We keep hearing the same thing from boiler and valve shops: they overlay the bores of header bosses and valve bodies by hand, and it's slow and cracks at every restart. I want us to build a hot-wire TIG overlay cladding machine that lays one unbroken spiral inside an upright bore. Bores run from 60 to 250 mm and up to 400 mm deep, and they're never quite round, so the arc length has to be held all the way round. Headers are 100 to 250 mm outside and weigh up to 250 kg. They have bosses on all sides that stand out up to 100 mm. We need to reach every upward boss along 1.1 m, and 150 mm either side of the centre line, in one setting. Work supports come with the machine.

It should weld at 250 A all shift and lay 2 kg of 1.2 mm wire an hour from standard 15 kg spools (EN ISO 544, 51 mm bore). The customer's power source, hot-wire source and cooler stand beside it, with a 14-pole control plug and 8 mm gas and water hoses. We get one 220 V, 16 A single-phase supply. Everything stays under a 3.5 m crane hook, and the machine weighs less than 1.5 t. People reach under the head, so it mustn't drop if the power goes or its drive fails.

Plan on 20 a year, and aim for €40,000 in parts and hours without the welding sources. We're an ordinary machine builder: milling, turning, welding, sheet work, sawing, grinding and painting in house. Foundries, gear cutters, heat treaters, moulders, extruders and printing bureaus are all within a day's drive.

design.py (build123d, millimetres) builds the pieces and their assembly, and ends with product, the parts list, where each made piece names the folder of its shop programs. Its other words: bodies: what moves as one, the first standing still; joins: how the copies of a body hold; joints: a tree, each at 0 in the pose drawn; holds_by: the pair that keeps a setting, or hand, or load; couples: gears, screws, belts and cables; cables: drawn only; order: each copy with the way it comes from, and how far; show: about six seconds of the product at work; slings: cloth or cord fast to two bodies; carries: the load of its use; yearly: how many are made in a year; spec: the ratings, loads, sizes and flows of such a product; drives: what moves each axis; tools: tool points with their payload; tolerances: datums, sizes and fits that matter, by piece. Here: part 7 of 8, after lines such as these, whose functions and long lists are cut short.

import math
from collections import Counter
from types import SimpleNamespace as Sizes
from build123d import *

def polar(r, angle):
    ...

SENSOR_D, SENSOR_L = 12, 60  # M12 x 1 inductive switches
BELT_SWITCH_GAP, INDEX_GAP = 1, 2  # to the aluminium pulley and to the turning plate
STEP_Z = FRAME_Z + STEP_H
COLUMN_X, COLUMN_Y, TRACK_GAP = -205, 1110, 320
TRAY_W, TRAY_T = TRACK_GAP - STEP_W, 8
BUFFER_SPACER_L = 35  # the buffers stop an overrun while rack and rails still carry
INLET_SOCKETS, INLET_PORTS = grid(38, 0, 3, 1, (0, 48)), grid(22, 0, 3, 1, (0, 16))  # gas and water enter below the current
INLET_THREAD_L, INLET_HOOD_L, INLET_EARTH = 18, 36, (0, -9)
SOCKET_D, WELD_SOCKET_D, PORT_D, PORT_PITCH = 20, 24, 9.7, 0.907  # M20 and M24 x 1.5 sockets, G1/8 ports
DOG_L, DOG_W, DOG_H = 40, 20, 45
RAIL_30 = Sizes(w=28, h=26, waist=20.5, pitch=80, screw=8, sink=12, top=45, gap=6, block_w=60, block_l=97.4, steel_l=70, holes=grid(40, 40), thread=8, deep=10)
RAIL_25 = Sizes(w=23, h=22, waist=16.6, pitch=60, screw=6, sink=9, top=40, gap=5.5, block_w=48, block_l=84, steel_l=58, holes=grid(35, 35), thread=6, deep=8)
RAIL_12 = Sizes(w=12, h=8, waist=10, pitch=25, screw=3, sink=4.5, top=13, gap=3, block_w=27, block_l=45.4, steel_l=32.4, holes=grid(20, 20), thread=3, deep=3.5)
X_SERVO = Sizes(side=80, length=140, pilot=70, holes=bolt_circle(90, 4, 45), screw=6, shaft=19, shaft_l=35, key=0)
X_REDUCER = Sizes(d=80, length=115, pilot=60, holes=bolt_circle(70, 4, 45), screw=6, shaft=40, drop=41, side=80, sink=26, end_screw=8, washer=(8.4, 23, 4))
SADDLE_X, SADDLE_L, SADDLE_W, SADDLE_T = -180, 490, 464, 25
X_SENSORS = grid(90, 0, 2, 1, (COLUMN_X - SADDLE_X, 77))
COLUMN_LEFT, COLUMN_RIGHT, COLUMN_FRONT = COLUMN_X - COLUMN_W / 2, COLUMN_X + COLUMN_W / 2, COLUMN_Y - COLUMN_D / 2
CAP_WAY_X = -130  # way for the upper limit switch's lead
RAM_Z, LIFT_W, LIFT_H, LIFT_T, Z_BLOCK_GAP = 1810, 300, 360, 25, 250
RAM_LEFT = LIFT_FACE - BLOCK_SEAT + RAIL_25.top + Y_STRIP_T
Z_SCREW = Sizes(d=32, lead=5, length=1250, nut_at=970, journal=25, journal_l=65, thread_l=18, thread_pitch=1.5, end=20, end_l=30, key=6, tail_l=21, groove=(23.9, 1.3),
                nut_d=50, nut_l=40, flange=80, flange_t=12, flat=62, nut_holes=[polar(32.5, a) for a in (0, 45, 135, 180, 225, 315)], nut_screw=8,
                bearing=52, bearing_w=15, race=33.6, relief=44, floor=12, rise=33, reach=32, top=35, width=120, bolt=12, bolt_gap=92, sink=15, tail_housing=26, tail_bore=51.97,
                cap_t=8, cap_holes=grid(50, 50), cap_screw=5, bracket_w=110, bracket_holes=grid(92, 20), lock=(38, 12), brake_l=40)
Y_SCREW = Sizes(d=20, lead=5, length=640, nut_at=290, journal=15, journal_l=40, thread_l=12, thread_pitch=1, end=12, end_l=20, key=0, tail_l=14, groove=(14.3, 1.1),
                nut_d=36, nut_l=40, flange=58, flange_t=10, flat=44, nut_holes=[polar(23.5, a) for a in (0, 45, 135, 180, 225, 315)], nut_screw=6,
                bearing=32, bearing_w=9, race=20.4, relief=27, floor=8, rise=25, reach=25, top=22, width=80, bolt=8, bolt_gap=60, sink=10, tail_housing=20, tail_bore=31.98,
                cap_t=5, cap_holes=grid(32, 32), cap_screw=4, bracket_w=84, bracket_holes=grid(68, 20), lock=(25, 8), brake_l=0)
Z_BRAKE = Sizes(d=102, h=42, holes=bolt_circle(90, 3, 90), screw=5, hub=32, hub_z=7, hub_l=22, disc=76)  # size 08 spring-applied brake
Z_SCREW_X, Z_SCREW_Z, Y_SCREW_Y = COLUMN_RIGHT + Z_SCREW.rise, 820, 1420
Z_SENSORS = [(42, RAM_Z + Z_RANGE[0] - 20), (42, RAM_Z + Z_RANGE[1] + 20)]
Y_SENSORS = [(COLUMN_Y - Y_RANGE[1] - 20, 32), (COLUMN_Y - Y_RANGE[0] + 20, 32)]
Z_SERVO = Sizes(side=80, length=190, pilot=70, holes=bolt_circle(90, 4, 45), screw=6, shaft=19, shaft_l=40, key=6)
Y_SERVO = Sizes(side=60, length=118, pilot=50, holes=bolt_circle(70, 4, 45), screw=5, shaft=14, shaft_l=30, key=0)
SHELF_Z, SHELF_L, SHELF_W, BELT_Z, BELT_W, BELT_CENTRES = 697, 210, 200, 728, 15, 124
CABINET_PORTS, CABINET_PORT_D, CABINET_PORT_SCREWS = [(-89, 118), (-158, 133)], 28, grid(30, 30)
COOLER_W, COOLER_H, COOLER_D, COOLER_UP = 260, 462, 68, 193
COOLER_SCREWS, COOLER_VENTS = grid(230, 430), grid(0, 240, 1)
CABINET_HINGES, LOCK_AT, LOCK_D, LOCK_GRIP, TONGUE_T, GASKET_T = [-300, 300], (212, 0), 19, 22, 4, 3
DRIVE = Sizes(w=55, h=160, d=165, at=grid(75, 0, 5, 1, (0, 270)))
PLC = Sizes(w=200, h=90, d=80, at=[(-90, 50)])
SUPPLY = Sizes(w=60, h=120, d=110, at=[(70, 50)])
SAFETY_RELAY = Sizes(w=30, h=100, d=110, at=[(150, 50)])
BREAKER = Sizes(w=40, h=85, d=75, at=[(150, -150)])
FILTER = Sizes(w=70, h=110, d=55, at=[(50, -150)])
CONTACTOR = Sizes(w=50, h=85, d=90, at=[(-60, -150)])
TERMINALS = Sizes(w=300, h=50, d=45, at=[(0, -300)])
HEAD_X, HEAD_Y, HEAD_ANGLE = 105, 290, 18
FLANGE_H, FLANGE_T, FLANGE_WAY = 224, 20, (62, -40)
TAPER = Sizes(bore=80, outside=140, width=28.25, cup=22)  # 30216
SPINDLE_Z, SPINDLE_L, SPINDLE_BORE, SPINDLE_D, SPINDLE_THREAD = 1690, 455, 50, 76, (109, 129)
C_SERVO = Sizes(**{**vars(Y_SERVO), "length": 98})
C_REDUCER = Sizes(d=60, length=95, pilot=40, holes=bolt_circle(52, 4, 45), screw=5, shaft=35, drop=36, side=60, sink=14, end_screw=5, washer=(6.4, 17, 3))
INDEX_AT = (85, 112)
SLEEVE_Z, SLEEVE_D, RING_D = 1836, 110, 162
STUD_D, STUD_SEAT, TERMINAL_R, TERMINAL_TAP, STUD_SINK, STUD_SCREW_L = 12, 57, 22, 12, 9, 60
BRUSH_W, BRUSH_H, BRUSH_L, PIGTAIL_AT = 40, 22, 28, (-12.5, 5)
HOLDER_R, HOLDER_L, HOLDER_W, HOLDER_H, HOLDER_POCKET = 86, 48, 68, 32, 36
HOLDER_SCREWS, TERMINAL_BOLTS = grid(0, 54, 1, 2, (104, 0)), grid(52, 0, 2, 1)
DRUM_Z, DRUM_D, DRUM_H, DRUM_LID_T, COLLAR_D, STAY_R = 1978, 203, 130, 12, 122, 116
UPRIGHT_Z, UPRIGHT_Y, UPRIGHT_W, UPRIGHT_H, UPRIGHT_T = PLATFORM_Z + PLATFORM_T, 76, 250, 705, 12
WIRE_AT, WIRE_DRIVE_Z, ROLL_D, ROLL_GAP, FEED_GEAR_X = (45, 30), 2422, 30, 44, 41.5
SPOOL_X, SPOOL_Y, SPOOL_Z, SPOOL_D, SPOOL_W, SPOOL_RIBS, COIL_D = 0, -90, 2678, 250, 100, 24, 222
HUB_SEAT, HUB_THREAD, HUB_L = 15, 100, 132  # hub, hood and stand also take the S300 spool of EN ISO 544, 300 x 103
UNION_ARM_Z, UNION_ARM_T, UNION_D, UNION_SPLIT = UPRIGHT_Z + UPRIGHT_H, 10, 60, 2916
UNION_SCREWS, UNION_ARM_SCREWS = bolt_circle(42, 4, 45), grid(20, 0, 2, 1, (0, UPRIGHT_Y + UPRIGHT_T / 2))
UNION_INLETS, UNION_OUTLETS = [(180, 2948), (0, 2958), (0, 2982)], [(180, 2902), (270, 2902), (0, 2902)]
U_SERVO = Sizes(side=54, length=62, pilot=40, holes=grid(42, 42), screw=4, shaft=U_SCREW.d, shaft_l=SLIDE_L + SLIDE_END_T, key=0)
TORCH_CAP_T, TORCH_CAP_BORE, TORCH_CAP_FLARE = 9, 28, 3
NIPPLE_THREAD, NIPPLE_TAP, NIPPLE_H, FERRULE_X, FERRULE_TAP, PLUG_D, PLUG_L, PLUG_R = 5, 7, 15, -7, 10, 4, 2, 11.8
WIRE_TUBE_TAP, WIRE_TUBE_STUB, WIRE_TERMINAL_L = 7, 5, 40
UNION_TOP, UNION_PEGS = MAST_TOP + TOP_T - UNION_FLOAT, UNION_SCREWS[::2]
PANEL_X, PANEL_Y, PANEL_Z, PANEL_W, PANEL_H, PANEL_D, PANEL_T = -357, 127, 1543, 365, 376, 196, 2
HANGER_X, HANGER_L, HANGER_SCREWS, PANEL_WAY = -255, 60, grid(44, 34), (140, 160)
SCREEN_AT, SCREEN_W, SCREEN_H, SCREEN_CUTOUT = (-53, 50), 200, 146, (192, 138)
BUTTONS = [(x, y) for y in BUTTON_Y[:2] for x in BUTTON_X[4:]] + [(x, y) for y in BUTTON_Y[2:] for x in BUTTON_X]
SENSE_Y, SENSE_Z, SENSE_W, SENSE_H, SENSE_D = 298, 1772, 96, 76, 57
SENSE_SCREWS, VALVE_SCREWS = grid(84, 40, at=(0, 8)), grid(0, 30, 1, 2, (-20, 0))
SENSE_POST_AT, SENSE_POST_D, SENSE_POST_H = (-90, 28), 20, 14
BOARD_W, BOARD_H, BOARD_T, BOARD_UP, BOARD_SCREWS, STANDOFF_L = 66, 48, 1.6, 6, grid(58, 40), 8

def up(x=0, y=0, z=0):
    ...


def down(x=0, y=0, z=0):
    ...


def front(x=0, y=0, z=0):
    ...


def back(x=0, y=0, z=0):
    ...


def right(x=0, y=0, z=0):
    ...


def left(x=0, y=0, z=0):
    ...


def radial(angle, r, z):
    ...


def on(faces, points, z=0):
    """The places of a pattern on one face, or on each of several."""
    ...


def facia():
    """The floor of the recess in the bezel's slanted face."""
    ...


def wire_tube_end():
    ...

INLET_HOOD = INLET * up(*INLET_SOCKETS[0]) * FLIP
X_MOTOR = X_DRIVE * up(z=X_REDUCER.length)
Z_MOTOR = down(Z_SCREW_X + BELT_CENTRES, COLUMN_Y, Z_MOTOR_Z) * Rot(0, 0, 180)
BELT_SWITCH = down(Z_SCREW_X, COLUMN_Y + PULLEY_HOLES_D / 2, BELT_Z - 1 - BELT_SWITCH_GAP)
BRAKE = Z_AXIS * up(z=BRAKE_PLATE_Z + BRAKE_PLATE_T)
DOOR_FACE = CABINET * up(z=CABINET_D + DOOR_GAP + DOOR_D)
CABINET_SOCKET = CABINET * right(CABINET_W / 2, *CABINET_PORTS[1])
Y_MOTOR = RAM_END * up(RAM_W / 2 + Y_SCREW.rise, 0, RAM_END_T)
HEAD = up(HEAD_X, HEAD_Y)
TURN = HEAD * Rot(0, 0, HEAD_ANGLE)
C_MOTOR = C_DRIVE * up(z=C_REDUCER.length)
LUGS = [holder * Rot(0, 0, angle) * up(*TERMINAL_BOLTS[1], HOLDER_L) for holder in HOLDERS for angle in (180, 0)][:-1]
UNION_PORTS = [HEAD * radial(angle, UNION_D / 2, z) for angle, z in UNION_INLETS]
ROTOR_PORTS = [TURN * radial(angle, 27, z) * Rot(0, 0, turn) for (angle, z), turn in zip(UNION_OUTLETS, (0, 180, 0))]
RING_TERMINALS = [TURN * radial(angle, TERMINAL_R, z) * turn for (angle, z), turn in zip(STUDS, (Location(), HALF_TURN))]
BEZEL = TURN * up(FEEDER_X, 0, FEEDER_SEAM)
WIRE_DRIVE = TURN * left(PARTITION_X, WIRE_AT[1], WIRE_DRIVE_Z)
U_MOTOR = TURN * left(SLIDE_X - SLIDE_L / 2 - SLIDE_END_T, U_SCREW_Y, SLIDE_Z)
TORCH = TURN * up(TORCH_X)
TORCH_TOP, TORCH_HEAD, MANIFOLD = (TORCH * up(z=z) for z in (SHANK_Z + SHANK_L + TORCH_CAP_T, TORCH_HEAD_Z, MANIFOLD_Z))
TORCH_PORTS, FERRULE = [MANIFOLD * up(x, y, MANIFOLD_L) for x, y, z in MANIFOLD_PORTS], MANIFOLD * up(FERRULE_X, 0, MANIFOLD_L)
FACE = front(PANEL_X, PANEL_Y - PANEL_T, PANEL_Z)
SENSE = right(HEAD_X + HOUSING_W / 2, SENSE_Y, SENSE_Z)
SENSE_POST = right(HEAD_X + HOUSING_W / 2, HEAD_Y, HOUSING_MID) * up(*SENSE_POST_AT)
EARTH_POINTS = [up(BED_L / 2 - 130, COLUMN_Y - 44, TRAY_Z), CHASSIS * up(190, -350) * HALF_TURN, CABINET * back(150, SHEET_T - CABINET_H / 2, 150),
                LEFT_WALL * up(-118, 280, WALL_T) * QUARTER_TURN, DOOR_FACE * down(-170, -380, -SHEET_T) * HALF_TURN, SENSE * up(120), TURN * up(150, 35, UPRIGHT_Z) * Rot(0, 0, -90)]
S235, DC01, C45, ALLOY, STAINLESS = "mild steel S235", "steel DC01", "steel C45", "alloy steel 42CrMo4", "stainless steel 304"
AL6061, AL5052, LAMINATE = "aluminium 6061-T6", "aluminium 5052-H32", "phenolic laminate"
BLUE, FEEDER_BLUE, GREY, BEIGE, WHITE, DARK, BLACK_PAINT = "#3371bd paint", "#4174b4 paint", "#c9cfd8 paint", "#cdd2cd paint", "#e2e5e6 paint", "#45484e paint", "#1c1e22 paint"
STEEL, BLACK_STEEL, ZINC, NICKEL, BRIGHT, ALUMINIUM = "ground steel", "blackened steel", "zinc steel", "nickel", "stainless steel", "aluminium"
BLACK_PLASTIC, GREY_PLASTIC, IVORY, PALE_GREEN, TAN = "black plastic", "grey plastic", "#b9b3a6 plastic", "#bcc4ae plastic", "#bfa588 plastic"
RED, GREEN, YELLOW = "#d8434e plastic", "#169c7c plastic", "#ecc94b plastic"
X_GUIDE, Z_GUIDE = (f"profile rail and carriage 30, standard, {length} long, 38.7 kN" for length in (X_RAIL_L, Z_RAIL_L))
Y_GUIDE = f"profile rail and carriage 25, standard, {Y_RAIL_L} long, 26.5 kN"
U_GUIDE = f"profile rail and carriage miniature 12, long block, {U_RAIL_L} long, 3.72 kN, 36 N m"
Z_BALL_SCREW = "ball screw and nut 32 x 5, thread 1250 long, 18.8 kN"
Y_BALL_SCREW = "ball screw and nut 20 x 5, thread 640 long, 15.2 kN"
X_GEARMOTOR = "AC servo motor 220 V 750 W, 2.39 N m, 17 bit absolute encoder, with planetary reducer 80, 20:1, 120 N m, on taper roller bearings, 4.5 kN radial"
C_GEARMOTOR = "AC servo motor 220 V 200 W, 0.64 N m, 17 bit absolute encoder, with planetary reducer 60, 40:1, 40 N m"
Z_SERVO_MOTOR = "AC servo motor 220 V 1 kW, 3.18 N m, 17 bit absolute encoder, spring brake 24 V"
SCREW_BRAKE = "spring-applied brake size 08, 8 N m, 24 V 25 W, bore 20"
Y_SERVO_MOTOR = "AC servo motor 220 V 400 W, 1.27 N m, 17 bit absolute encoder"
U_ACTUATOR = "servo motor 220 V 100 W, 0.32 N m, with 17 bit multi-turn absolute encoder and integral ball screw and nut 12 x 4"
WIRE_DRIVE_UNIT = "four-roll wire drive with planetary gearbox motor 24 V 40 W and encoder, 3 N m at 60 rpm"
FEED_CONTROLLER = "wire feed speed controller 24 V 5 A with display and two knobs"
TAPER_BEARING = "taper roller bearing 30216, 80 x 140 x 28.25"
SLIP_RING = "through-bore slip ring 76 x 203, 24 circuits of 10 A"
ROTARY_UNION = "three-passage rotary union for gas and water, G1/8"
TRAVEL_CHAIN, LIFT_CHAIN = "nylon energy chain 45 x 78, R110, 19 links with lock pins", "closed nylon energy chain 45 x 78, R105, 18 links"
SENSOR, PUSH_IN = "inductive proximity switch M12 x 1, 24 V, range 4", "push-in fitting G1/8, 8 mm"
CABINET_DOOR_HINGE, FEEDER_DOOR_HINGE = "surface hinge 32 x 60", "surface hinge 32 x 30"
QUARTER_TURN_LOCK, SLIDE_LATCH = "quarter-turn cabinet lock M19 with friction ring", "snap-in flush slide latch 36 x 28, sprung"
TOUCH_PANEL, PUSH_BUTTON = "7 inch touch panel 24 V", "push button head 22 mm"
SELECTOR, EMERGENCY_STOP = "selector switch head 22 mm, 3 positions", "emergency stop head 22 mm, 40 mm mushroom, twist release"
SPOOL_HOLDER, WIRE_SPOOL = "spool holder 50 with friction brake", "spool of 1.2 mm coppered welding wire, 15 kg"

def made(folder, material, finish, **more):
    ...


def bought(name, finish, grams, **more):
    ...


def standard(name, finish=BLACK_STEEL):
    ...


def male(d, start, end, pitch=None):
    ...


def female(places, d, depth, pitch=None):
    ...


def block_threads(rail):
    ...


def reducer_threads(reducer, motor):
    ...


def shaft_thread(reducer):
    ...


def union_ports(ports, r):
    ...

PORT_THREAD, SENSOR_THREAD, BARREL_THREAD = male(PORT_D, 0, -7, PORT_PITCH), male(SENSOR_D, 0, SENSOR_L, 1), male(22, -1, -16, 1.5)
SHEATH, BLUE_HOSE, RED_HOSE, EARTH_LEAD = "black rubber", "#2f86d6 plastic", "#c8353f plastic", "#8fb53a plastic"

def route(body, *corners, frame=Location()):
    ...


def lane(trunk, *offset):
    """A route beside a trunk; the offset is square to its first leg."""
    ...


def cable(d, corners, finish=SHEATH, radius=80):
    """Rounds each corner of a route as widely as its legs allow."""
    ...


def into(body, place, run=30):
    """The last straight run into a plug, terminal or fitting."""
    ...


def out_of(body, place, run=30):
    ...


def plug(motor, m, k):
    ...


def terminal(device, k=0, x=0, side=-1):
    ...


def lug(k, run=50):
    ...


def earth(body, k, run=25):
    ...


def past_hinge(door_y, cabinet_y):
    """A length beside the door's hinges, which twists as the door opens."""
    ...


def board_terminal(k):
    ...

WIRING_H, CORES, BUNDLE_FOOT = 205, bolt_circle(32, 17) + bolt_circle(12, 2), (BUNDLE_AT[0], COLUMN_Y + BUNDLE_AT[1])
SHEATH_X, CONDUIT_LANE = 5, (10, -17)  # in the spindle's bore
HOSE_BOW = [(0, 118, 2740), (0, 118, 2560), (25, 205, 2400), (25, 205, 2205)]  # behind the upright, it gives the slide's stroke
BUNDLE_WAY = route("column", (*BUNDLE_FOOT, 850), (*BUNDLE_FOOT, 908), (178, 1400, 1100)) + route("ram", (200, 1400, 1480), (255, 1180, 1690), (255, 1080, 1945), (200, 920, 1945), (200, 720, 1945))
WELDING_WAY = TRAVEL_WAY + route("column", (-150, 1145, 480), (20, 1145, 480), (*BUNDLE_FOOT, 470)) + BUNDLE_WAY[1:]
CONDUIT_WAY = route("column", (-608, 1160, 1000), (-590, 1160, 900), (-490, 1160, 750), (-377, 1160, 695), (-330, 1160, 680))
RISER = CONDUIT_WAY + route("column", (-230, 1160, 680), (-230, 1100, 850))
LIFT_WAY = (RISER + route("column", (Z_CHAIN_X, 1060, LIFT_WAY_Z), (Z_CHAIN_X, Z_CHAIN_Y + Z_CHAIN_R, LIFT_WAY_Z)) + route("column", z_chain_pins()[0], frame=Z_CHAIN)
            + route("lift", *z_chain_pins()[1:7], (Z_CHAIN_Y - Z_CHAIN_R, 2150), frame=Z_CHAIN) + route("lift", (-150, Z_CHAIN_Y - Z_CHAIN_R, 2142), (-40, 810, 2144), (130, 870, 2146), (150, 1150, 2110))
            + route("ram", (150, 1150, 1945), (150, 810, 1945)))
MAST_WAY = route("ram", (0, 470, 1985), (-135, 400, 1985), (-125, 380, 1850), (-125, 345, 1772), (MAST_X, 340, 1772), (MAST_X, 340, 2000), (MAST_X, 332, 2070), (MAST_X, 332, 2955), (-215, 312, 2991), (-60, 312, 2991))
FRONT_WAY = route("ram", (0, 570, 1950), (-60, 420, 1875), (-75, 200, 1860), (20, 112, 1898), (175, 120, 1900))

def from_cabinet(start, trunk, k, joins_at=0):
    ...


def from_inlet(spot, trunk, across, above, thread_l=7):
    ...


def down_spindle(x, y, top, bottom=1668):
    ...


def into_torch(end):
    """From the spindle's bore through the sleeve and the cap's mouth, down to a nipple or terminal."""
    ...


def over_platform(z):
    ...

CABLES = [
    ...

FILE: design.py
    cable(10, lug(5, 30)[::-1] + lug(6, 30)),
    *[cable(4, route("ram", (*PIGTAIL_AT, RING_D / 2 + BRUSH_L - HOLDER_R), (*PIGTAIL_AT, HOLDER_L + 19), frame=place * up(-TERMINAL_BOLTS[1][0], 0, -HOLDER_L))
            + into("ram", place * up(z=5.3), 14), "copper") for place in LUGS],  # the brushes' pigtails
    # In the cabinet
    *[cable(6, a[::-1] + b) for a, b in (
        (terminal(BREAKER, side=1), terminal(FILTER, side=1)), (terminal(FILTER), terminal(CONTACTOR)), (terminal(FILTER, x=20), terminal(SUPPLY)),
        (terminal(FILTER, x=-20), terminal(TERMINALS, x=130, side=1)), (terminal(SUPPLY, side=1), terminal(PLC, x=90, side=1)),
        (terminal(SUPPLY, x=20, side=1), terminal(SAFETY_RELAY, side=1)), (terminal(SAFETY_RELAY, x=-5), terminal(CONTACTOR, x=15)),
        (terminal(SAFETY_RELAY, x=5), terminal(TERMINALS, x=100, side=1)), (terminal(PLC, x=-90), terminal(TERMINALS, x=-130, side=1)),
        (terminal(DRIVE, 4, -10), terminal(TERMINALS, x=60, side=1)), (terminal(DRIVE, 4, 10), terminal(TERMINALS, x=80, side=1)))],
    *[cable(6, terminal(CONTACTOR, x=8 * k - 16, side=1)[::-1] + terminal(DRIVE, k, -10, 1)) for k in range(5)],
    *[cable(5, terminal(PLC, x=30 * k - 80, side=1)[::-1] + terminal(DRIVE, k, 10, 1), GREY_PLASTIC) for k in range(5)],
    cable(6, out_of("cabinet door", DOOR_FACE * down(0, COOLER_UP - 120, 30), 60) + past_hinge(COOLER_UP - 120, -200) + terminal(TERMINALS, x=-100, side=1)),
    cable(6, terminal(TERMINALS, x=115, side=1)[::-1] + into("column", CABINET_SOCKET * down(z=-22.5), 40)),
    # Earth leads
    *[cable(4, corners, EARTH_LEAD) for corners in (
        earth("bed", 0, 15) + route("bed", (*INLET_EARTH, INLET_HOOD_L + 20), (*INLET_EARTH, 20), (0, -6, INLET_THREAD_L - TRAY_T), frame=INLET_HOOD),
        earth("column", 1) + route("column", (45, 0, WIRING_H), frame=EARTH_POINTS[1]) + terminal(TERMINALS, x=110),
        earth("column", 2) + route("column", (45, 0, 70), frame=EARTH_POINTS[2]) + terminal(TERMINALS, x=70),
        earth("column", 3) + route("column", (-480, 1180, 735)) + terminal(TERMINALS),
        earth("cabinet door", 4) + past_hinge(-380, -200) + terminal(TERMINALS, x=-140),
        from_cabinet(terminal(TERMINALS, x=30), LIFT_WAY, 16, 2) + route("ram", (250, 570, 1945), (252, 520, 1830)) + earth("ram", 5)[::-1],
        earth("head", 6) + route("head", (132, -50, UPRIGHT_Z + 4.5), (132, -50, 2116), (57, -22, 2116), frame=TURN))],
    # Power and encoder of each servo
    *[cable(6 - k, from_cabinet(terminal(DRIVE, 0, 20 * k - 10), CONDUIT_WAY, k) + route("column", (-110, 1160, 520), (-10, 1160, 520), (20, 1165, 585)) + into("column", plug(X_MOTOR, X_SERVO, k), 15)) for k in (0, 1)],
    *[cable(6 - k, from_cabinet(terminal(DRIVE, 1, 20 * k - 10), CONDUIT_WAY, 2 + k) + route("column", (-110, 1150, 510), (20, 1150, 510), (70, 1180, 550)) + into("column", plug(Z_MOTOR, Z_SERVO, k), 20)) for k in (0, 1)],
    *[cable(6 - k, from_cabinet(terminal(DRIVE, 2, 20 * k - 10), LIFT_WAY, 4 + k) + route("ram", (161 + 7 * k, 744, 1960), (161 + 7 * k, 744, 1915), (161 + 7 * k, 744, 1875), (141 + 7 * k, 900, 1875), (141 + 7 * k, 1550, 1875))
            + into("ram", plug(Y_MOTOR, Y_SERVO, k), 35)) for k in (0, 1)],
    *[cable(6 - k, from_cabinet(terminal(DRIVE, 3, 20 * k - 10), LIFT_WAY, 6 + k) + into("ram", plug(C_MOTOR, C_SERVO, k), 90)) for k in (0, 1)],
    *[cable(5, over_platform(2184 + 6 * k) + down_spindle(6 * k - 9, -18, 2184 + 6 * k) + route("head", (-52, 5 * k, 1668), frame=TURN) + into("head", plug(U_MOTOR, U_SERVO, k), 18), GREY_PLASTIC) for k in (0, 1)],
    cable(4, from_cabinet(terminal(SAFETY_RELAY), RISER, 12) + route("column", (CAP_WAY_X - 4, COLUMN_Y + Z_SENSORS[1][0], 1000), (CAP_WAY_X - 4, COLUMN_Y + Z_SENSORS[1][0], 2000))
          + into("column", BRAKE * front(0, -Z_BRAKE.d / 2, 30), 80)),  # the brake on the lift's screw
    # Limit, belt and index switches
    cable(4, from_cabinet(terminal(PLC, x=-10), CONDUIT_WAY, 13) + route("column", (-110, 1140, 500), (Z_SCREW_X, 1140, 500)) + into("column", BELT_SWITCH * up(z=SENSOR_L), 60)),
    *[cable(4, from_cabinet(terminal(PLC, x=10 * k), CONDUIT_WAY, 8 + k) + into("column", up(SADDLE_X + x, COLUMN_Y + y, STEP_Z + DOG_H + 3 + SENSOR_L), 250)) for k, (x, y) in enumerate(X_SENSORS)],
    *[cable(4, from_cabinet(terminal(PLC, x=20 + 10 * k), RISER, 10 + k) + route("column", (CAP_WAY_X, COLUMN_Y + y, 1000)) + into("column", left(COLUMN_RIGHT - SENSOR_L, COLUMN_Y + y, z), COLUMN_RIGHT - SENSOR_L - CAP_WAY_X))
      for k, (y, z) in enumerate(Z_SENSORS)],
    *[cable(4, from_cabinet(terminal(PLC, x=40 + 10 * k), LIFT_WAY, 12 + k) + route("ram", (165 + 5 * k, 737, 1965), (165 + 5 * k, 737, 1915), (165 + 5 * k, 737, 1850)) + into("ram", right(RAM_LEFT + SENSOR_L, y, RAM_Z + z), 35)) for k, (y, z) in enumerate(Y_SENSORS)],
    cable(4, from_cabinet(terminal(PLC, x=60), LIFT_WAY, 14) + route("ram", (160, 737, 1965), (160, 737, 1915), (HEAD_X + FLANGE_WAY[0], 737, RAM_Z + FLANGE_WAY[1]), (HEAD_X + FLANGE_WAY[0], 540, RAM_Z + FLANGE_WAY[1])) + into("ram", HEAD * up(*INDEX_AT, SPINDLE_Z + INDEX_GAP + SENSOR_L), 17)),
    # Arc voltage board, gas valve, panel, and the slip ring's two sides
    cable(5, from_cabinet(terminal(PLC, x=70), LIFT_WAY, 15) + route("ram", (240, 570, 1945), (265, 420, 1834)) + board_terminal(3)),
    cable(3, lug(3, 14)[::-1] + route("ram", (255, 245, 1834)) + board_terminal(0), RED_HOSE),
    cable(3, out_of("ram", SENSE_POST * back(0, SENSE_POST_D / 2, SENSE_POST_H / 2), 24) + route("ram", (271, 262, 1845)) + board_terminal(1)),
    cable(3, out_of("ram", SENSE * back(VALVE_SCREWS[0][0] + 14, 28, SENSE_D + 12), 34) + board_terminal(2)),
    cable(12, from_cabinet(terminal(TERMINALS, x=-30, side=1), LIFT_WAY, 17, 2) + route("ram", (120, 660, 1950), (-50, 560, 1950), (-45, 450, 1770), (-100, 395, 1712))
          + route("ram", (PANEL_X + PANEL_WAY[0], 395, PANEL_Z + PANEL_WAY[1]), (PANEL_X + PANEL_WAY[0], 260, PANEL_Z + PANEL_WAY[1])) + into("ram", FACE * down(*SCREEN_AT, -30), 80)),
    *[cable(3, out_of("ram", FACE * down(SCREEN_AT[0] + 10 * k - 75, 0, -30), 70) + into("ram", FACE * down(*spot, -52), 48)) for k, spot in enumerate(BUTTONS)],
    cable(12, from_cabinet(terminal(TERMINALS, x=30, side=1), LIFT_WAY, 18, 2) + route("ram", (130, 650, 1960)) + FRONT_WAY + into("ram", HEAD * down(*polar(92, -25), DRUM_Z), 62)),
    cable(9, over_platform(2183) + route("head", (-83, -30, 2183), (-190, 10, 2176), (-190, 10, 2245), (-125, 10, 2238), (-80, 10, 2195), (10, 10, 2195), (10, 10, 2310), frame=TURN)
          + into("head", BEZEL * facia() * down(-20, 0, -16), 55)),
    cable(6, out_of("head", BEZEL * facia() * down(50, 0, -16), 50) + into("head", WIRE_DRIVE * front(FEED_GEAR_X, -26, -90), 40)),
    # Gas and cooling water as far as the rotary union
    cable(8, from_inlet(INLET_PORTS[0], WELDING_WAY, -12, 2) + route("ram", (230, 570, 1945)) + into("ram", SENSE * right(VALVE_SCREWS[0][0] + 23.5, 20, SENSE_D + 12), 130), BLUE_HOSE),

    cable(8, out_of("ram", SENSE * right(VALVE_SCREWS[0][0] + 23.5, 6, SENSE_D + 12), 150) + route("ram", (190, 555, 1980), (60, 555, 1980)) + lane(MAST_WAY, 0, 0, -9)
          + into("ram", UNION_PORTS[0] * up(z=22), 45), BLUE_HOSE),
    *[cable(8, from_inlet(INLET_PORTS[k], WELDING_WAY, 9 * k - 14, 9) + route("ram", (170, 620, 1975 + 9 * k)) + lane(MAST_WAY, 0, 0, 9 * k - 9) + route("ram", (20, 303 + 9 * k, 2998), (75, 342, 2998), (110, 342, UNION_INLETS[k][1]))
            + into("ram", UNION_PORTS[k] * right(20, 0, 15), 32), colour) for k, colour in ((1, BLUE_HOSE), (2, RED_HOSE))],
    cable(40, BUNDLE_WAY, radius=120),  # the sleeves round the welding cables and hoses
    cable(26, route("ram", (-130, 391, 1925)) + MAST_WAY[2:3] + route("ram", (-125, 362, 1810))),
    # From the union, the rings and the feeder down the spindle to the torch; they slide in its bore as the slide moves, and their loops give the length
    *[cable(8, out_of("head", start, 36) + route("head", *loop, *[(x + aside, y, z) for aside, y, z in HOSE_BOW], frame=TURN) + down_spindle(x, 16, 2205, 1860) + round_lead
            + into_torch(port * up(z=NIPPLE_H)), colour, 50)
      for port, start, x, loop, round_lead, colour in (
          (TORCH_PORTS[0], ROTOR_PORTS[0] * up(z=22), -10, [(-85, 30, 2810), (-62, 110, 2790)], route("head", (-12, -7, 1800), frame=TURN), RED_HOSE),
          (TORCH_PORTS[1], ROTOR_PORTS[1] * right(20, 0, 15), 0, [(-92, -30, 2870), (-92, 30, 2795), (-62, 118, 2778)], [], BLUE_HOSE),
          (TORCH_PORTS[2], ROTOR_PORTS[2] * right(20, 0, 15), 10, [(42, 118, 2902)], [], BLUE_HOSE))],
    cable(13, out_of("head", RING_TERMINALS[0] * back(0, 25, -7.5), 282) + route("head", (-202, -8, 2168), (-202, -8, 2265), (-100, -10, 2232), (-54, -12, 2202), frame=TURN)
          + down_spindle(0, 0, 2202, 1800) + into_torch(FERRULE * up(z=10)), radius=40),
    cable(TORCH_CAP_BORE, into_torch(TORCH_TOP * up(z=-2))),  # the fabric sleeve round the welding lead and the hoses
    cable(6, out_of("head", RING_TERMINALS[1] * back(0, 25, -7.5)) + down_spindle(20, -7, 1820, 1662) + route("slide", (60, -8, 1655), (112, -8, 1570), (112, -5, 1482), frame=TORCH) + into("slide", TORCH * wire_tube_end() * right(7, 0, 21), 15), radius=40),
    # The wire conduit telescopes in a guide hose from the wire drive: 200 of it lie inside, and the slide's stroke draws out 80
    cable(9, out_of("head", WIRE_DRIVE * front(0, -70, 25), 35) + down_spindle(*CONDUIT_LANE, 2200, 1760), BLUE_HOSE, 150),
    cable(6, down_spindle(*CONDUIT_LANE, 1960, 1672) + route("slide", (30, -30, 1620), frame=TORCH) + into("slide", TORCH * wire_tube_end() * up(z=WIRE_TERMINAL_L), 50), BLUE_HOSE, 150),
    cable(1.2, route("head", (WIRE_AT[0], SPOOL_Y + COIL_D / 2, SPOOL_Z), frame=TURN) + into("head", WIRE_DRIVE * back(0, 70, 25)), "copper"),
]

product = {
    "name": "Rotating-torch TIG overlay cladding machine",
    "yearly": 20,
    "pieces": {
        "Bed beam": made("bed_beam", S235, BLUE),
        "Cross beam": made("cross_beam", S235, BLUE),
        "Beam cap": made("beam_cap", S235, BLUE),
        "Foot sole": made("foot_sole", S235, BLUE),
        "Foot cheek": made("foot_cheek", S235, BLUE),
        "Foot web": made("foot_web", S235, BLUE),
        "Step beam": made("step_beam", S235, BLUE),
        "Step cap": made("step_cap", S235, BLUE),
        "Deck": made("deck", S235, BLUE),
        "Table": made("table", S235, BLUE),
        "Chain tray": made("chain_tray", S235, BLUE),
        "Inlet plate": made("inlet_plate", S235, BLUE),
        "X rail strip": made("x_rail_strip", S235, BLUE),
        "Rack bar": made("rack_bar", S235, BLUE),
        "Limit dog": made("limit_dog", S235, BLACK_PAINT),
        "X rail": bought(X_GUIDE, "dark grey steel", 9480),
        "Socket screw M8x25": standard("ISO4762 M8x25"),
        "Rack": made("rack", C45, "dark grey steel"),
        "Socket screw M6x25": standard("ISO4762 M6x25"),
        "Cover post": made("cover_post", S235, BLACK_STEEL),
        "Cover post screw": standard("ISO4762 M8x60"),
        "Rubber buffer": bought("rubber buffer 25 x 20 with M6 stud", "black rubber", 22, threads=male(6, 0, -10)),
        "Buffer spacer": bought("steel hexagon spacer M6 x 35, 17 across flats, male and female", ZINC, 68, threads=male(6, 0, -10) + female([up(z=BUFFER_SPACER_L)], 6, 12)),
        "Rail cover": made("rail_cover", "aluminium 6063-T6", WHITE),
        "Button screw M4x8": standard("ISO7380 M4x8", ZINC),
        "Timber block": made("timber_block", "pine", "pine"),
        "Mains inlet": bought("keyed mains inlet M20, two poles and earth, 250 V 16 A, IP67", BLACK_PLASTIC, 25, threads=male(SOCKET_D, 0, -INLET_THREAD_L, 1.5)),
        "Inlet hood": bought("terminal hood M20 with two-hole cable gland, IP67", BLACK_PLASTIC, 18, material="PA6", threads=female([down()], SOCKET_D, 10, 1.5)),
        "Welding socket": bought("insulated welding panel socket 50-70, M24, 400 A", BLACK_PLASTIC, 60, threads=male(WELD_SOCKET_D, 0, -7, 1.5)),
        "Hot wire socket": bought("insulated welding panel socket 10-25, M20, 200 A", BLACK_PLASTIC, 40, threads=male(SOCKET_D, 0, -7, 1.5)),
        "Bundle clamp": bought("lined cable clamp 38 with M8 stud", ZINC, 55, threads=male(8, 0, -8)),
        "Inlet fitting": bought("bulkhead push-in fitting G1/8, 8 mm", NICKEL, 18, threads=PORT_THREAD),
        "Travel chain fixed run": bought(TRAVEL_CHAIN, BLACK_PLASTIC, 900, material="PA6"),
        "Socket screw M5x10": standard("ISO4762 M5x10"),
        "Stand base": made("stand_base", S235, WHITE),
        "Stand tube": made("stand_tube", S235, WHITE),
        "Stand cap": made("stand_cap", S235, WHITE),
        "Stand stop": made("stand_stop", S235, WHITE),
        "Stand rib": made("stand_rib", S235, WHITE),
        "Ball castor": bought("ball castor 22, press-in 36, oval rim, steel ball, 130 kg", "chrome", 172),
        "Stand bolt": standard("ISO4762 M12x30"),
        "Vee base": made("vee_base", S235, BLACK_STEEL),
        "Vee block": made("vee_block", C45, BLACK_STEEL),
        "Vee screw": standard("ISO4762 M10x25"),
        "Stop base": made("stop_base", S235, WHITE),
        "Stop plate": made("stop_plate", S235, WHITE),
        "Stop rib": made("stop_rib", S235, WHITE),
        "Fixture bolt": standard("ISO4762 M12x35"),
        "Sample pipe": bought("customer's header pipe 108 x 6 with five bosses", "dark grey steel", 5700, prop=True),
        "X runner block": bought(X_GUIDE, STEEL, 880, threads=block_threads(RAIL_30)),
        "Bridge block": made("bridge_block", C45, BLACK_PAINT),
        "Bridge screw": bought("low head socket screw DIN 7984 M8 x 16", BLACK_STEEL, 10, threads=male(8, 0, -16)),
        "Saddle": made("saddle", S235, GREY),
        "X drive plate": made("x_drive_plate", S235, BLACK_STEEL),
        "X drive cup": made("x_drive_cup", S235, BLACK_STEEL),
        "Socket screw M8x20": standard("ISO4762 M8x20"),
        "Pinion guard": made("pinion_guard", AL6061, BLACK_PAINT),
        "Socket screw M6x60": standard("ISO4762 M6x60"),
        "Socket screw M8x30": standard("ISO4762 M8x30"),
        "X reducer": bought(X_GEARMOTOR, STEEL, 1900, threads=reducer_threads(X_REDUCER, X_SERVO)),
        "X reducer shaft": bought(X_GEARMOTOR, STEEL, 700, threads=shaft_thread(X_REDUCER)),
        "X servo": bought(X_GEARMOTOR, BLACK_PAINT, 2200),
        "X rotor": bought(X_GEARMOTOR, STEEL, 700),
        "Socket screw M6x20": standard("ISO4762 M6x20"),
        "X pinion": made("x_pinion", ALLOY, BLACK_STEEL),
        "X pinion washer": bought("hardened heavy washer DIN 6340 8.4 x 23 x 4", BLACK_STEEL, 11),
        "X pinion screw": standard("ISO4762 M8x16"),
        "Column base": made("column_base", S235, GREY),
        "Column dowel": standard("ISO2338 10x40", STEEL),
        "Column bolt": standard("ISO4762 M16x40"),
        "Column front": made("column_front", S235, GREY),
        "Column back": made("column_back", S235, GREY),
        "Column left wall": made("column_left_wall", S235, GREY),
        "Column right wall": made("column_right_wall", S235, GREY),
        "Pulley hood": made("pulley_hood", DC01, GREY),
        "Column rib": made("column_rib", S235, GREY),
        "Column cap": made("column_cap", S235, GREY),
        "Column gusset": made("column_gusset", S235, GREY),
        "Z rail strip": made("z_rail_strip", S235, GREY),
        "Motor shelf": made("motor_shelf", S235, GREY),
        "Z rail": bought(Z_GUIDE, STEEL, 5190),
        "Z stop screw": standard("ISO4762 M12x12"),
        "Column grommet": bought("rubber edge grommet strip for 10 plate, 320 long", "black rubber", 13, material="rubber"),
        "Guide wall grommet": bought("rubber edge grommet strip for 12 plate, 320 long", "black rubber", 15, material="rubber"),
        "Cap grommet": bought("rubber grommet 16 x 12", "black rubber", 3, material="rubber"),
        "Service plug": bought("blind rubber grommet 110", "black rubber", 150, material="rubber"),
        "Z ball screw": bought(Z_BALL_SCREW, STEEL, 7730, threads=male(Z_SCREW.journal, -Z_SCREW.journal_l, Z_SCREW.thread_l - Z_SCREW.journal_l, Z_SCREW.thread_pitch)),
        "Z ball nut": bought(Z_BALL_SCREW, STEEL, 620),
        "Z nut bracket": made("z_nut_bracket", S235, BLACK_STEEL),
        "Z thrust housing": made("z_thrust_housing", S235, BLACK_STEEL),
        "Z thrust cap": made("z_thrust_cap", S235, BLACK_STEEL),
        "Socket screw M5x16": standard("ISO4762 M5x16"),
        "Z thrust outer rings": bought("paired angular contact ball bearings 7205 DF, 25 x 52 x 30", STEEL, 170),
        "Z thrust inner rings": bought("paired angular contact ball bearings 7205 DF, 25 x 52 x 30", STEEL, 100),
        "Z bearing spacer": made("z_bearing_spacer", C45, BLACK_STEEL),
        "Z lock nut": bought("self-locking bearing lock nut M25 x 1.5", BLACK_STEEL, 50, threads=female([down()], Z_SCREW.journal, Z_SCREW.lock[1], Z_SCREW.thread_pitch)),
        "Z tail housing": made("z_tail_housing", S235, BLACK_STEEL),
        "Z tail outer ring": standard("BEARING 6205", STEEL),
        "Z tail inner ring": standard("BEARING 6205", STEEL),
        "Z circlip": bought("external circlip DIN 471 25 x 1.2", BLACK_STEEL, 2, material="spring steel", flexible=True),
        "Z housing bolt": standard("ISO4762 M12x65"),
        "Z brake plate": made("z_brake_plate", S235, BLACK_STEEL),
        "Z brake": bought(SCREW_BRAKE, BLACK_PAINT, 1400),
        "Z brake rotor": bought(SCREW_BRAKE, STEEL, 150),
        "Z brake screw": standard("ISO4762 M5x50"),
        "Z screw key": bought("parallel key DIN 6885 A 6 x 6 x 20", STEEL, 5),
        "Screw pulley": bought("timing pulley HTD 5M, 72 teeth, 15 mm belt, no flanges, six web holes, bore 20, keyway", ALUMINIUM, 380, threads=female([left(-Z_SCREW.end / 2 - 8, 0, BELT_W + 7)], 5, 8)),
        "Z servo": bought(Z_SERVO_MOTOR, BLACK_PAINT, 3300),
        "Z rotor": bought(Z_SERVO_MOTOR, STEEL, 900),
        "Socket screw M6x16": standard("ISO4762 M6x16"),
        "Z motor plate": made("z_motor_plate", S235, BLACK_STEEL),
        "Jack bar": made("jack_bar", S235, GREY),
        "Socket screw M5x20": standard("ISO4762 M5x20"),
        "Belt switch": bought(SENSOR, NICKEL, 30, threads=SENSOR_THREAD),
        "Motor pulley": bought("timing pulley HTD 5M, 24 teeth, 15 mm belt, bore 19, keyway", ALUMINIUM, 70, threads=female([left(-Z_SERVO.shaft / 2 - 8, 0, BELT_W + 7)], 5, 8)),
        "Pulley screw": standard("ISO4026 M5x8"),
        "Belt": bought("timing belt HTD 500-5M-15", "black rubber", 30, material="rubber"),
        "Foot box": made("foot_box", DC01, GREY),
        "Foot box lid": made("foot_box_lid", DC01, GREY),
        "Foot box floor": made("foot_box_floor", DC01, GREY),
        "Button screw M5x10": standard("ISO7380 M5x10", ZINC),
        "Bellows": bought("pleated way cover of coated fabric with end frames, 263 x 53, 70 to 900 long", "black rubber", 700, material="fabric"),
        "Chain pedestal": made("chain_pedestal", AL6061, BLACK_PAINT),
        "Travel chain moving run": bought(TRAVEL_CHAIN, BLACK_PLASTIC, 1250, material="PA6"),
        "Chain lock pin": bought(TRAVEL_CHAIN, YELLOW, 2),
        "Pedestal screw": standard("ISO4762 M5x65"),
        "Lift chain fixed run": bought(LIFT_CHAIN, BLACK_PLASTIC, 170, material="PA6"),
        "Lift chain moving run": bought(LIFT_CHAIN, BLACK_PLASTIC, 2130, material="PA6"),
        "Lift chain foot screw": standard("ISO4762 M5x12"),
        "Cabinet shell": made("cabinet_shell", DC01, BEIGE),
        "Cabinet roof": made("cabinet_roof", DC01, BEIGE),
        "Cabinet floor": made("cabinet_floor", DC01, BEIGE),
        "Cabinet frame": made("cabinet_frame", DC01, BEIGE),
        "Side lip": made("side_lip", DC01, BEIGE),
        "Cross lip": made("cross_lip", DC01, BEIGE),
        "Cabinet spacer": made("cabinet_spacer", S235, BEIGE),
        "Mounting plate": made("mounting_plate", S235, ZINC),
        "Cabinet bolt": standard("ISO4762 M8x40"),
        "Servo drive": bought("AC servo drive 220 V, to 1 kW, 18 A peak, with brake output", BLACK_PLASTIC, 1200),
        "PLC": bought("PLC 24 V, five pulse axes, 32 in, 24 out, 4 analogue", GREY_PLASTIC, 800),
        "Power supply": bought("power supply 220 V to 24 V 10 A", ALUMINIUM, 900),
        "Safety relay": bought("two-channel safety relay 24 V", YELLOW, 200),
        "Breaker": bought("two-pole isolating circuit breaker C16 with 30 mA residual current trip, type F", "white plastic", 240),
        "Mains filter": bought("mains filter 250 V 20 A", ZINC, 450),
        "Contactor": bought("contactor 25 A, 24 V coil", GREY_PLASTIC, 400),
        "Terminal strip": bought("terminal strip, 29 ways, with earth bar", GREY_PLASTIC, 400),
        "Wiring duct": bought("slotted wiring duct 30 x 40", GREY_PLASTIC, 110),
        "Control gear screw": standard("ISO7380 M4x6", ZINC),
        "Floor grommet": bought("rubber edge grommet strip for 1.5 sheet, 320 long", "black rubber", 7, material="rubber"),
        "Lid grommet": bought("rubber grommet 56 x 46", "black rubber", 7, material="rubber"),
        "Blind grommet": bought("blind rubber grommet 28", "black rubber", 5, material="rubber"),
        "Welder socket": bought("14-pole flange socket for the power source interface", BLACK_PLASTIC, 40, threads=female(on(down(), CABINET_PORT_SCREWS), 3, 3)),
        "Welder socket screw": standard("ISO7380 M3x6"),
        "Door gasket": bought("self-adhesive EPDM foam tape 12 x 3, 2.7 m", "black rubber", 14, material="foam"),
        "Cabinet door": made("cabinet_door", DC01, BEIGE),
        "Cabinet cooler": bought("cabinet heat exchanger 220 V 60 W with two fans", WHITE, 6000, threads=female(on(down(), COOLER_SCREWS), 5, 12)),
        "Cabinet lock": bought(QUARTER_TURN_LOCK, "chrome", 30, threads=male(LOCK_D, 0, -18, 1)),
        "Cabinet lock nut": bought("panel nut M19 x 1", ZINC, 8, threads=female([down()], LOCK_D, 5, 1)),
        "Lock insert": bought(QUARTER_TURN_LOCK, "chrome", 25, threads=female([down(z=0.5 - LOCK_GRIP - TONGUE_T)], 6, 12)),
        "Lock tongue": bought("ramped tongue 31 for a quarter-turn lock", ZINC, 22),
        "Tongue screw": standard("ISO7380 M6x8", ZINC),
        "Cabinet hinge leaf": bought(CABINET_DOOR_HINGE, BLACK_PAINT, 20),
        "Cabinet hinge fork": bought(CABINET_DOOR_HINGE, BLACK_PAINT, 28),
        "Cabinet hinge screw": standard("ISO7380 M4x8"),
        "Lift plate": made("lift_plate", S235, BLACK_STEEL),
        "Z runner block": bought(Z_GUIDE, STEEL, 880, threads=block_threads(RAIL_30)),
        "Y runner block": bought(Y_GUIDE, STEEL, 510, threads=block_threads(RAIL_25)),
        "Arm bracket": made("arm_bracket", S235, DARK),
        "Chain arm": made("chain_arm", S235, DARK),
        "Cable tie plate": made("cable_tie_plate", DC01, GREY),
        "Tie plate screw": standard("ISO7380 M5x8"),
        "Ram tube": made("ram_tube", S235, GREY),
        "Y rail strip": made("y_rail_strip", S235, GREY),
        "Ram flange": made("ram_flange", S235, GREY),
        "Ram end plate": made("ram_end_plate", S235, GREY),
        "Y motor plate": made("y_motor_plate", S235, BLACK_STEEL),
        "Y rail": bought(Y_GUIDE, STEEL, 2630),
        "Cable clip": bought("lined cable clamp 42 with M8 stud", ZINC, 60, threads=male(8, 0, -8)),
        "Limit switch": bought(SENSOR, NICKEL, 30, threads=SENSOR_THREAD),
        "Y stop screw": standard("ISO4762 M8x8"),
        "Ram grommet": bought("rubber grommet 32 x 24 for 8 plate", "black rubber", 6, material="rubber"),
        "Ram end grommet": bought("rubber grommet 32 x 16 for 12 plate", "black rubber", 12, material="rubber"),
        "Ram plug": bought("blind rubber grommet 32 for 8 plate", "black rubber", 12, material="rubber"),
        "Housing grommet": bought("rubber grommet 32 x 6 for 20 plate", "black rubber", 22, material="rubber"),
        "Y ball screw": bought(Y_BALL_SCREW, STEEL, 1560, threads=male(Y_SCREW.journal, -Y_SCREW.journal_l, Y_SCREW.thread_l - Y_SCREW.journal_l, Y_SCREW.thread_pitch)),
        "Y ball nut": bought(Y_BALL_SCREW, STEEL, 310),
        "Y nut bracket": made("y_nut_bracket", S235, BLACK_STEEL),
        "Y thrust housing": made("y_thrust_housing", S235, BLACK_STEEL),
        "Y thrust cap": made("y_thrust_cap", S235, BLACK_STEEL),
        "Y cap screw": standard("ISO4762 M4x12"),
        "Y thrust outer rings": bought("paired angular contact ball bearings 7002 DF, 15 x 32 x 18", STEEL, 40),
        "Y thrust inner rings": bought("paired angular contact ball bearings 7002 DF, 15 x 32 x 18", STEEL, 22),
        "Y bearing spacer": made("y_bearing_spacer", C45, BLACK_STEEL),
        "Y lock nut": bought("self-locking bearing lock nut M15 x 1", BLACK_STEEL, 18, threads=female([down()], Y_SCREW.journal, Y_SCREW.lock[1], Y_SCREW.thread_pitch)),
        "Y tail housing": made("y_tail_housing", S235, BLACK_STEEL),
        "Y tail outer ring": standard("BEARING 6002", STEEL),
        "Y tail inner ring": standard("BEARING 6002", STEEL),
        "Y circlip": bought("external circlip DIN 471 15 x 1", BLACK_STEEL, 0.9, material="spring steel", flexible=True),
        "Y housing bolt": standard("ISO4762 M8x45"),
        "Y coupling": bought("disc coupling with clamp hubs 32 x 36, bores 12 and 14", ALUMINIUM, 65),
        "Y servo": bought(Y_SERVO_MOTOR, BLACK_PAINT, 1000),
        "Y rotor": bought(Y_SERVO_MOTOR, STEEL, 350),
        "Housing floor": made("housing_floor", S235, GREY),
        "Housing left side": made("housing_left_side", S235, GREY),
        "Housing right side": made("housing_right_side", S235, GREY),
        "Housing back": made("housing_back", S235, GREY),
        "Flange bolt": standard("ISO4762 M10x35"),
        "Flange dowel": standard("ISO2338 10x40", STEEL),
        "Housing roof": made("housing_roof", S235, GREY),
        "C drive plate": made("c_drive_plate", S235, GREY),
        "C drive cup": made("c_drive_cup", S235, GREY),
        "Housing cover": made("housing_cover", DC01, BLACK_PAINT),
        "Bearing cartridge": made("bearing_cartridge", C45, BLACK_STEEL),
        "Seal cover": made("seal_cover", C45, BLACK_STEEL),
        "Lip seal": bought("rotary shaft seal 100 x 120 x 12, type A, nbr", "black rubber", 55, material="rubber NBR"),
        "Socket screw M8x35": standard("ISO4762 M8x35"),
        "Spindle bearing cup": bought(TAPER_BEARING, STEEL, 528),
        "Spindle bearing cone": bought(TAPER_BEARING, STEEL, 1072),
        "Idler post": made("idler_post", ALLOY, STEEL),
        "Idler gear": made("idler_gear", ALLOY, BLACK_STEEL),
        "Idler bush": bought("sintered bronze bush 20 x 26 x 20", "bronze", 30),
        "Idler washer": bought("large washer ISO 7093 M8", ZINC, 6),
        "Idler screw": standard("ISO4762 M8x12"),
        "C reducer": bought(C_GEARMOTOR, STEEL, 900, threads=reducer_threads(C_REDUCER, C_SERVO)),
        "C reducer shaft": bought(C_GEARMOTOR, STEEL, 350, threads=shaft_thread(C_REDUCER)),
        "C servo": bought(C_GEARMOTOR, BLACK_PAINT, 750),
        "C rotor": bought(C_GEARMOTOR, STEEL, 250),
        "C pinion": made("c_pinion", ALLOY, BLACK_STEEL),
        "C pinion washer": bought("hardened heavy washer DIN 6340 6.4 x 17 x 3", BLACK_STEEL, 5),
        "Index switch": bought(SENSOR, NICKEL, 30, threads=SENSOR_THREAD),
        "Low brush post": made("low_brush_post", LAMINATE, PALE_GREEN),
        "High brush post": made("high_brush_post", LAMINATE, PALE_GREEN),
        "Brush holder": made("brush_holder", "copper", "copper"),
        "Holder screw": standard("ISO4762 M5x45"),
        "Brush": bought("copper-graphite brush 40 x 22 x 28 with pigtails, 200 A", "dark grey steel", 120),
        "Brush spring": made("brush_spring", STAINLESS, STEEL),
        "Cable lug": bought("tinned copper cable lug M8", NICKEL, 16),
        "Terminal bolt": standard("ISO4017 M8x16", ZINC),
        "Torque stay": made("torque_stay", "free-cutting steel 11SMnPb30", BLACK_STEEL, threads=male(8, -2.5, -10)),
        "Slip ring stator": bought(SLIP_RING, BLACK_PAINT, 4200),
        "Frame pad": made("frame_pad", S235, GREY),
        "Frame bar": made("frame_bar", S235, GREY),
        "Frame mast": made("frame_mast", S235, GREY),
        "Frame knee": made("frame_knee", S235, GREY),
        "Frame top": made("frame_top", S235, GREY),
        "Frame gusset": made("frame_gusset", S235, GREY),
        "Panel hanger": made("panel_hanger", S235, DARK),
        "Union plate": made("union_plate", AL6061, ALUMINIUM),
        "Union stator": bought(ROTARY_UNION, "#3f86cf paint", 480, threads=female(on(up(z=UNION_TOP - UNION_SPLIT), UNION_SCREWS), 5, 10) + union_ports(UNION_INLETS, UNION_D / 2)),
        "Union top screw": standard("ISO4762 M5x8"),
        "Union elbow": bought("push-in swivel elbow G1/8, 8 mm", NICKEL, 24, threads=PORT_THREAD),
        "Panel shell": made("panel_shell", DC01, BEIGE),
        "Panel floor": made("panel_floor", DC01, BEIGE),
        "Panel roof": made("panel_roof", S235, BEIGE),
        "Panel front": made("panel_front", DC01, BEIGE),
        "Hanger screw": standard("ISO4762 M6x12"),
        "Panel grommet": bought("rubber grommet 28 x 18", "black rubber", 4, material="rubber"),
        "Panel face": made("panel_face", AL5052, "#2b2d31 paint"),
        "Touch panel": bought(TOUCH_PANEL, "#b4b6bc plastic", 500),
        "Touch glass": bought(TOUCH_PANEL, "#3b3b3d plastic", 60),
        "Screen clip": bought("panel mounting clip", ZINC, 6),
        "Button barrel": bought(PUSH_BUTTON, "chrome", 14, threads=BARREL_THREAD),
        "Power lens": bought(PUSH_BUTTON, RED, 3),
        "Welding lens": bought(PUSH_BUTTON, GREEN, 3),
        "White cap": bought(PUSH_BUTTON, "white plastic", 3),
        "Green cap": bought(PUSH_BUTTON, GREEN, 3),
        "Yellow cap": bought(PUSH_BUTTON, YELLOW, 3),
        "Stop mushroom": bought(PUSH_BUTTON, YELLOW, 9),
        "Start mushroom": bought(PUSH_BUTTON, GREEN, 9),
        "Selector barrel": bought(SELECTOR, "chrome", 14, threads=BARREL_THREAD),
        "Selector knob": bought(SELECTOR, BLACK_PLASTIC, 5),
        "Emergency barrel": bought(EMERGENCY_STOP, "chrome", 14, threads=BARREL_THREAD),
        "Emergency mushroom": bought(EMERGENCY_STOP, RED, 12),
        "Contact block": bought("ring nut with two contact blocks for a 22 mm pilot device, 10 A", GREY_PLASTIC, 30, threads=female([up()], 22, 15, 1.5)),
        "Sensing box": made("sensing_box", "PA12", "#2f74c0 plastic"),
        "Work sense post": bought("insulated 4 mm binding post on an M4 stud", BLACK_PLASTIC, 8, threads=male(4, 0, -8)),
        "Sensing box screw": standard("ISO4762 M4x50"),
        "Board standoff": bought("nylon hexagon standoff M3 x 8, male and female", "white plastic", 0.3, material="PA6", threads=male(3, 0, -6) + female([up(z=STANDOFF_L)], 3, 6)),
        "Arc voltage board": made("arc_voltage_board", "FR4", "green plastic"),
        "Board screw": standard("ISO7380 M3x6", ZINC),
        "Gas valve": bought("miniature gas solenoid valve 24 V 3 W", NICKEL, 70),
        "Tapping screw 2.9x9.5": standard("TAPPING 2.9x9.5", ZINC),
        "Spindle": made("spindle", ALLOY, BLACK_STEEL),
        "Gear key": bought("parallel key DIN 6885 A 10 x 8 x 20", STEEL, 11),
        "Ring gear": made("ring_gear", ALLOY, BLACK_STEEL),
        "Spindle lock nut": bought("self-locking bearing lock nut M80 x 2", STEEL, 400, threads=female([down()], TAPER.bore, 15, 2)),
        "Insulating sleeve": made("insulating_sleeve", LAMINATE, IVORY),
        "Stud bush": made("stud_bush", LAMINATE, IVORY),
        "Welding current ring": made("welding_current_ring", "copper", "copper"),
        "Hot wire ring": made("hot_wire_ring", "brass C360", "brass"),
        "Insulating ring": made("insulating_ring", LAMINATE, IVORY),
        "Current stud": made("current_stud", "copper", "copper"),
        "Ring terminal": bought("copper crimp terminal in a 10 kV boot, tapped M6", BLACK_PLASTIC, 35, material="copper", threads=female([up()], 6, TERMINAL_TAP)),
        "Cable bush": made("cable_bush", LAMINATE, BLACK_PLASTIC),
        "Slip ring rotor": bought(SLIP_RING, BLACK_PAINT, 1900, threads=female([radial(angle, COLLAR_D / 2, DRUM_H + 8) for angle in (0, 270)], 6, 23)),
        "Slip ring screw": standard("ISO4026 M6x20"),
        "Platform hub": made("platform_hub", C45, BLACK_STEEL),
        "Platform": made("platform", S235, BLACK_STEEL),
        "Platform dowel": standard("ISO2338 6x20", STEEL),
        "Upright": made("upright", AL6061, "#a9adb0 paint"),
        "Upright rib": made("upright_rib", AL6061, "#a9adb0 paint"),
        "Union arm": made("union_arm", AL6061, ALUMINIUM),
        "Union cleat": made("union_cleat", AL6061, ALUMINIUM),
        "Union rotor": bought(ROTARY_UNION, STEEL, 850, threads=female(on(down(z=UNION_ARM_Z + UNION_ARM_T - UNION_SPLIT), UNION_SCREWS), 5, 12) + union_ports(UNION_OUTLETS, 27)),
        "Union fitting": bought(PUSH_IN, NICKEL, 16, threads=PORT_THREAD),
        "Feeder base": made("feeder_base", S235, BLACK_PAINT),
        "Feeder end": made("feeder_end", DC01, BLACK_PAINT),
        "Clinch nut": standard("CLINCH M4", ZINC),
        "Feeder partition": made("feeder_partition", S235, BLACK_PAINT),
        "Spool stand": made("spool_stand", S235, BLACK_PAINT),
        "Feeder screw": standard("ISO4762 M5x18"),
        "Wire drive frame": bought(WIRE_DRIVE_UNIT, ALUMINIUM, 1350),
        "Pressure arm": bought(WIRE_DRIVE_UNIT, BLACK_STEEL, 260),
        "Feed gear": bought(WIRE_DRIVE_UNIT, STEEL, 60),
        "Lower feed roll": bought(WIRE_DRIVE_UNIT, STEEL, 130),
        "Upper feed roll": bought(WIRE_DRIVE_UNIT, STEEL, 130),
        "Drive insulator": made("drive_insulator", "acetal (POM)", "white plastic"),
        "Shoulder washer": bought("glass-filled nylon insulating shoulder washer M5", BLACK_PLASTIC, 0.3, material="PA6-GF30"),
        "Wire grommet": bought("rubber grommet 16 x 8 for 3 mm sheet", "black rubber", 2, material="rubber"),
        "Feeder bezel": made("feeder_bezel", "PA12", "#26282d plastic"),
        "Bezel screw": standard("TAPPING 4.2x16", ZINC),
        "Feeder facia": bought(FEED_CONTROLLER, "#55565e plastic", 140),
        "Feeder display": bought(FEED_CONTROLLER, "#4a1822 plastic", 6),
        "Feeder knob": bought(FEED_CONTROLLER, BLACK_PLASTIC, 8),
        "Feeder cover": made("feeder_cover", DC01, FEEDER_BLUE),
        "Feeder lug screw": standard("TAPPING 4.2x13", ZINC),
        "Feeder door": made("feeder_door", DC01, FEEDER_BLUE),
        "Feeder hinge leaf": bought(FEEDER_DOOR_HINGE, BLACK_PAINT, 10),
        "Feeder hinge fork": bought(FEEDER_DOOR_HINGE, BLACK_PAINT, 14),
        "Feeder hinge screw": standard("ISO7380 M3x8"),
        "Small clinch nut": standard("CLINCH M3", ZINC),
        "Door latch": bought(SLIDE_LATCH, BLACK_PLASTIC, 5, material="PA6"),
        "Latch slider": bought(SLIDE_LATCH, BLACK_PLASTIC, 4, material="PA6"),
        "Spool hood": made("spool_hood", "PA12", BLACK_PLASTIC),
        "Hood screw": standard("ISO7380 M5x8", ZINC),
        "Spool axle": bought(SPOOL_HOLDER, ZINC, 340, threads=male(12, 0, -23)),
        "Axle nut": standard("ISO7040 M12", ZINC),
        "Spool hub": bought(SPOOL_HOLDER, BLACK_PLASTIC, 190, threads=male(50, HUB_THREAD, HUB_L, 3)),
        "Spool": bought(WIRE_SPOOL, "#c9c5bc plastic", 600),
        "Wire coil": bought(WIRE_SPOOL, "copper", 14400),
        "Spool nut": bought("spool retaining nut 50 x 3", BLACK_PLASTIC, 35, threads=female([down()], 50, 22, 3)),
        "Turning plate": made("turning_plate", S235, BLACK_STEEL),
        "Slide spacer": made("slide_spacer", AL6061, BLACK_PAINT),
        "Slide body": made("slide_body", AL6061, ALUMINIUM),
        "Slide screw": standard("ISO4762 M6x30"),
        "U rail": bought(U_GUIDE, STEEL, 112),
        "U rail screw": standard("ISO4762 M3x10"),
        "Slide motor plate": made("slide_motor_plate", AL6061, ALUMINIUM),
        "Slide bearing plate": made("slide_bearing_plate", AL6061, ALUMINIUM),
        "Socket screw M4x16": standard("ISO4762 M4x16"),
        "U stop screw": standard("ISO4026 M5x16"),
        "U servo": bought(U_ACTUATOR, BLACK_PAINT, 520),
        "U ball screw": bought(U_ACTUATOR, STEEL, 310),
        "U tail outer ring": standard("BEARING 688", STEEL),
        "U tail inner ring": standard("BEARING 688", STEEL),
        "Hand knob": bought("aluminium star knob 30, bore 8", ALUMINIUM, 28, threads=female([front(0, -9, 7)], 4, 5)),
        "Knob screw": standard("ISO4026 M4x5"),
        "Slide cover": made("slide_cover", AL5052, ALUMINIUM),
        "Slide cover screw": standard("ISO7380 M3x8", ZINC),
        "U runner block": bought(U_GUIDE, STEEL, 54, threads=block_threads(RAIL_12)),
        "Nut block": made("nut_block", AL6061, ALUMINIUM),
        "U block screw": standard("ISO4762 M3x35"),
        "U ball nut": bought(U_ACTUATOR, STEEL, 120),
        "Torch carrier": made("torch_carrier", AL6061, ALUMINIUM),
        "Carrier screw": standard("ISO4762 M5x35"),
        "Clamp body": made("clamp_body", AL6061, ALUMINIUM),
        "Clamp cap": made("clamp_cap", AL6061, ALUMINIUM),
        "Clamp screw": standard("ISO4762 M6x35"),
        "Clamp sleeve": made("clamp_sleeve", LAMINATE, BLACK_PLASTIC),
        "Torch shank": made("torch_shank", STAINLESS, BRIGHT),
        "Torch cap": made("torch_cap", LAMINATE, TAN),
        "Torch manifold": made("torch_manifold", "brass C360", "brass"),
        "Manifold plug": made("manifold_plug", "brass C360", "brass"),
        "Power ferrule": bought("screw-in copper cable terminal M8, 50 mm2", BLACK_PLASTIC, 11, material="copper", threads=male(8, 0, -8)),
        "Water divider": made("water_divider", STAINLESS, BRIGHT),
        "Water jacket": made("water_jacket", "copper", "copper"),
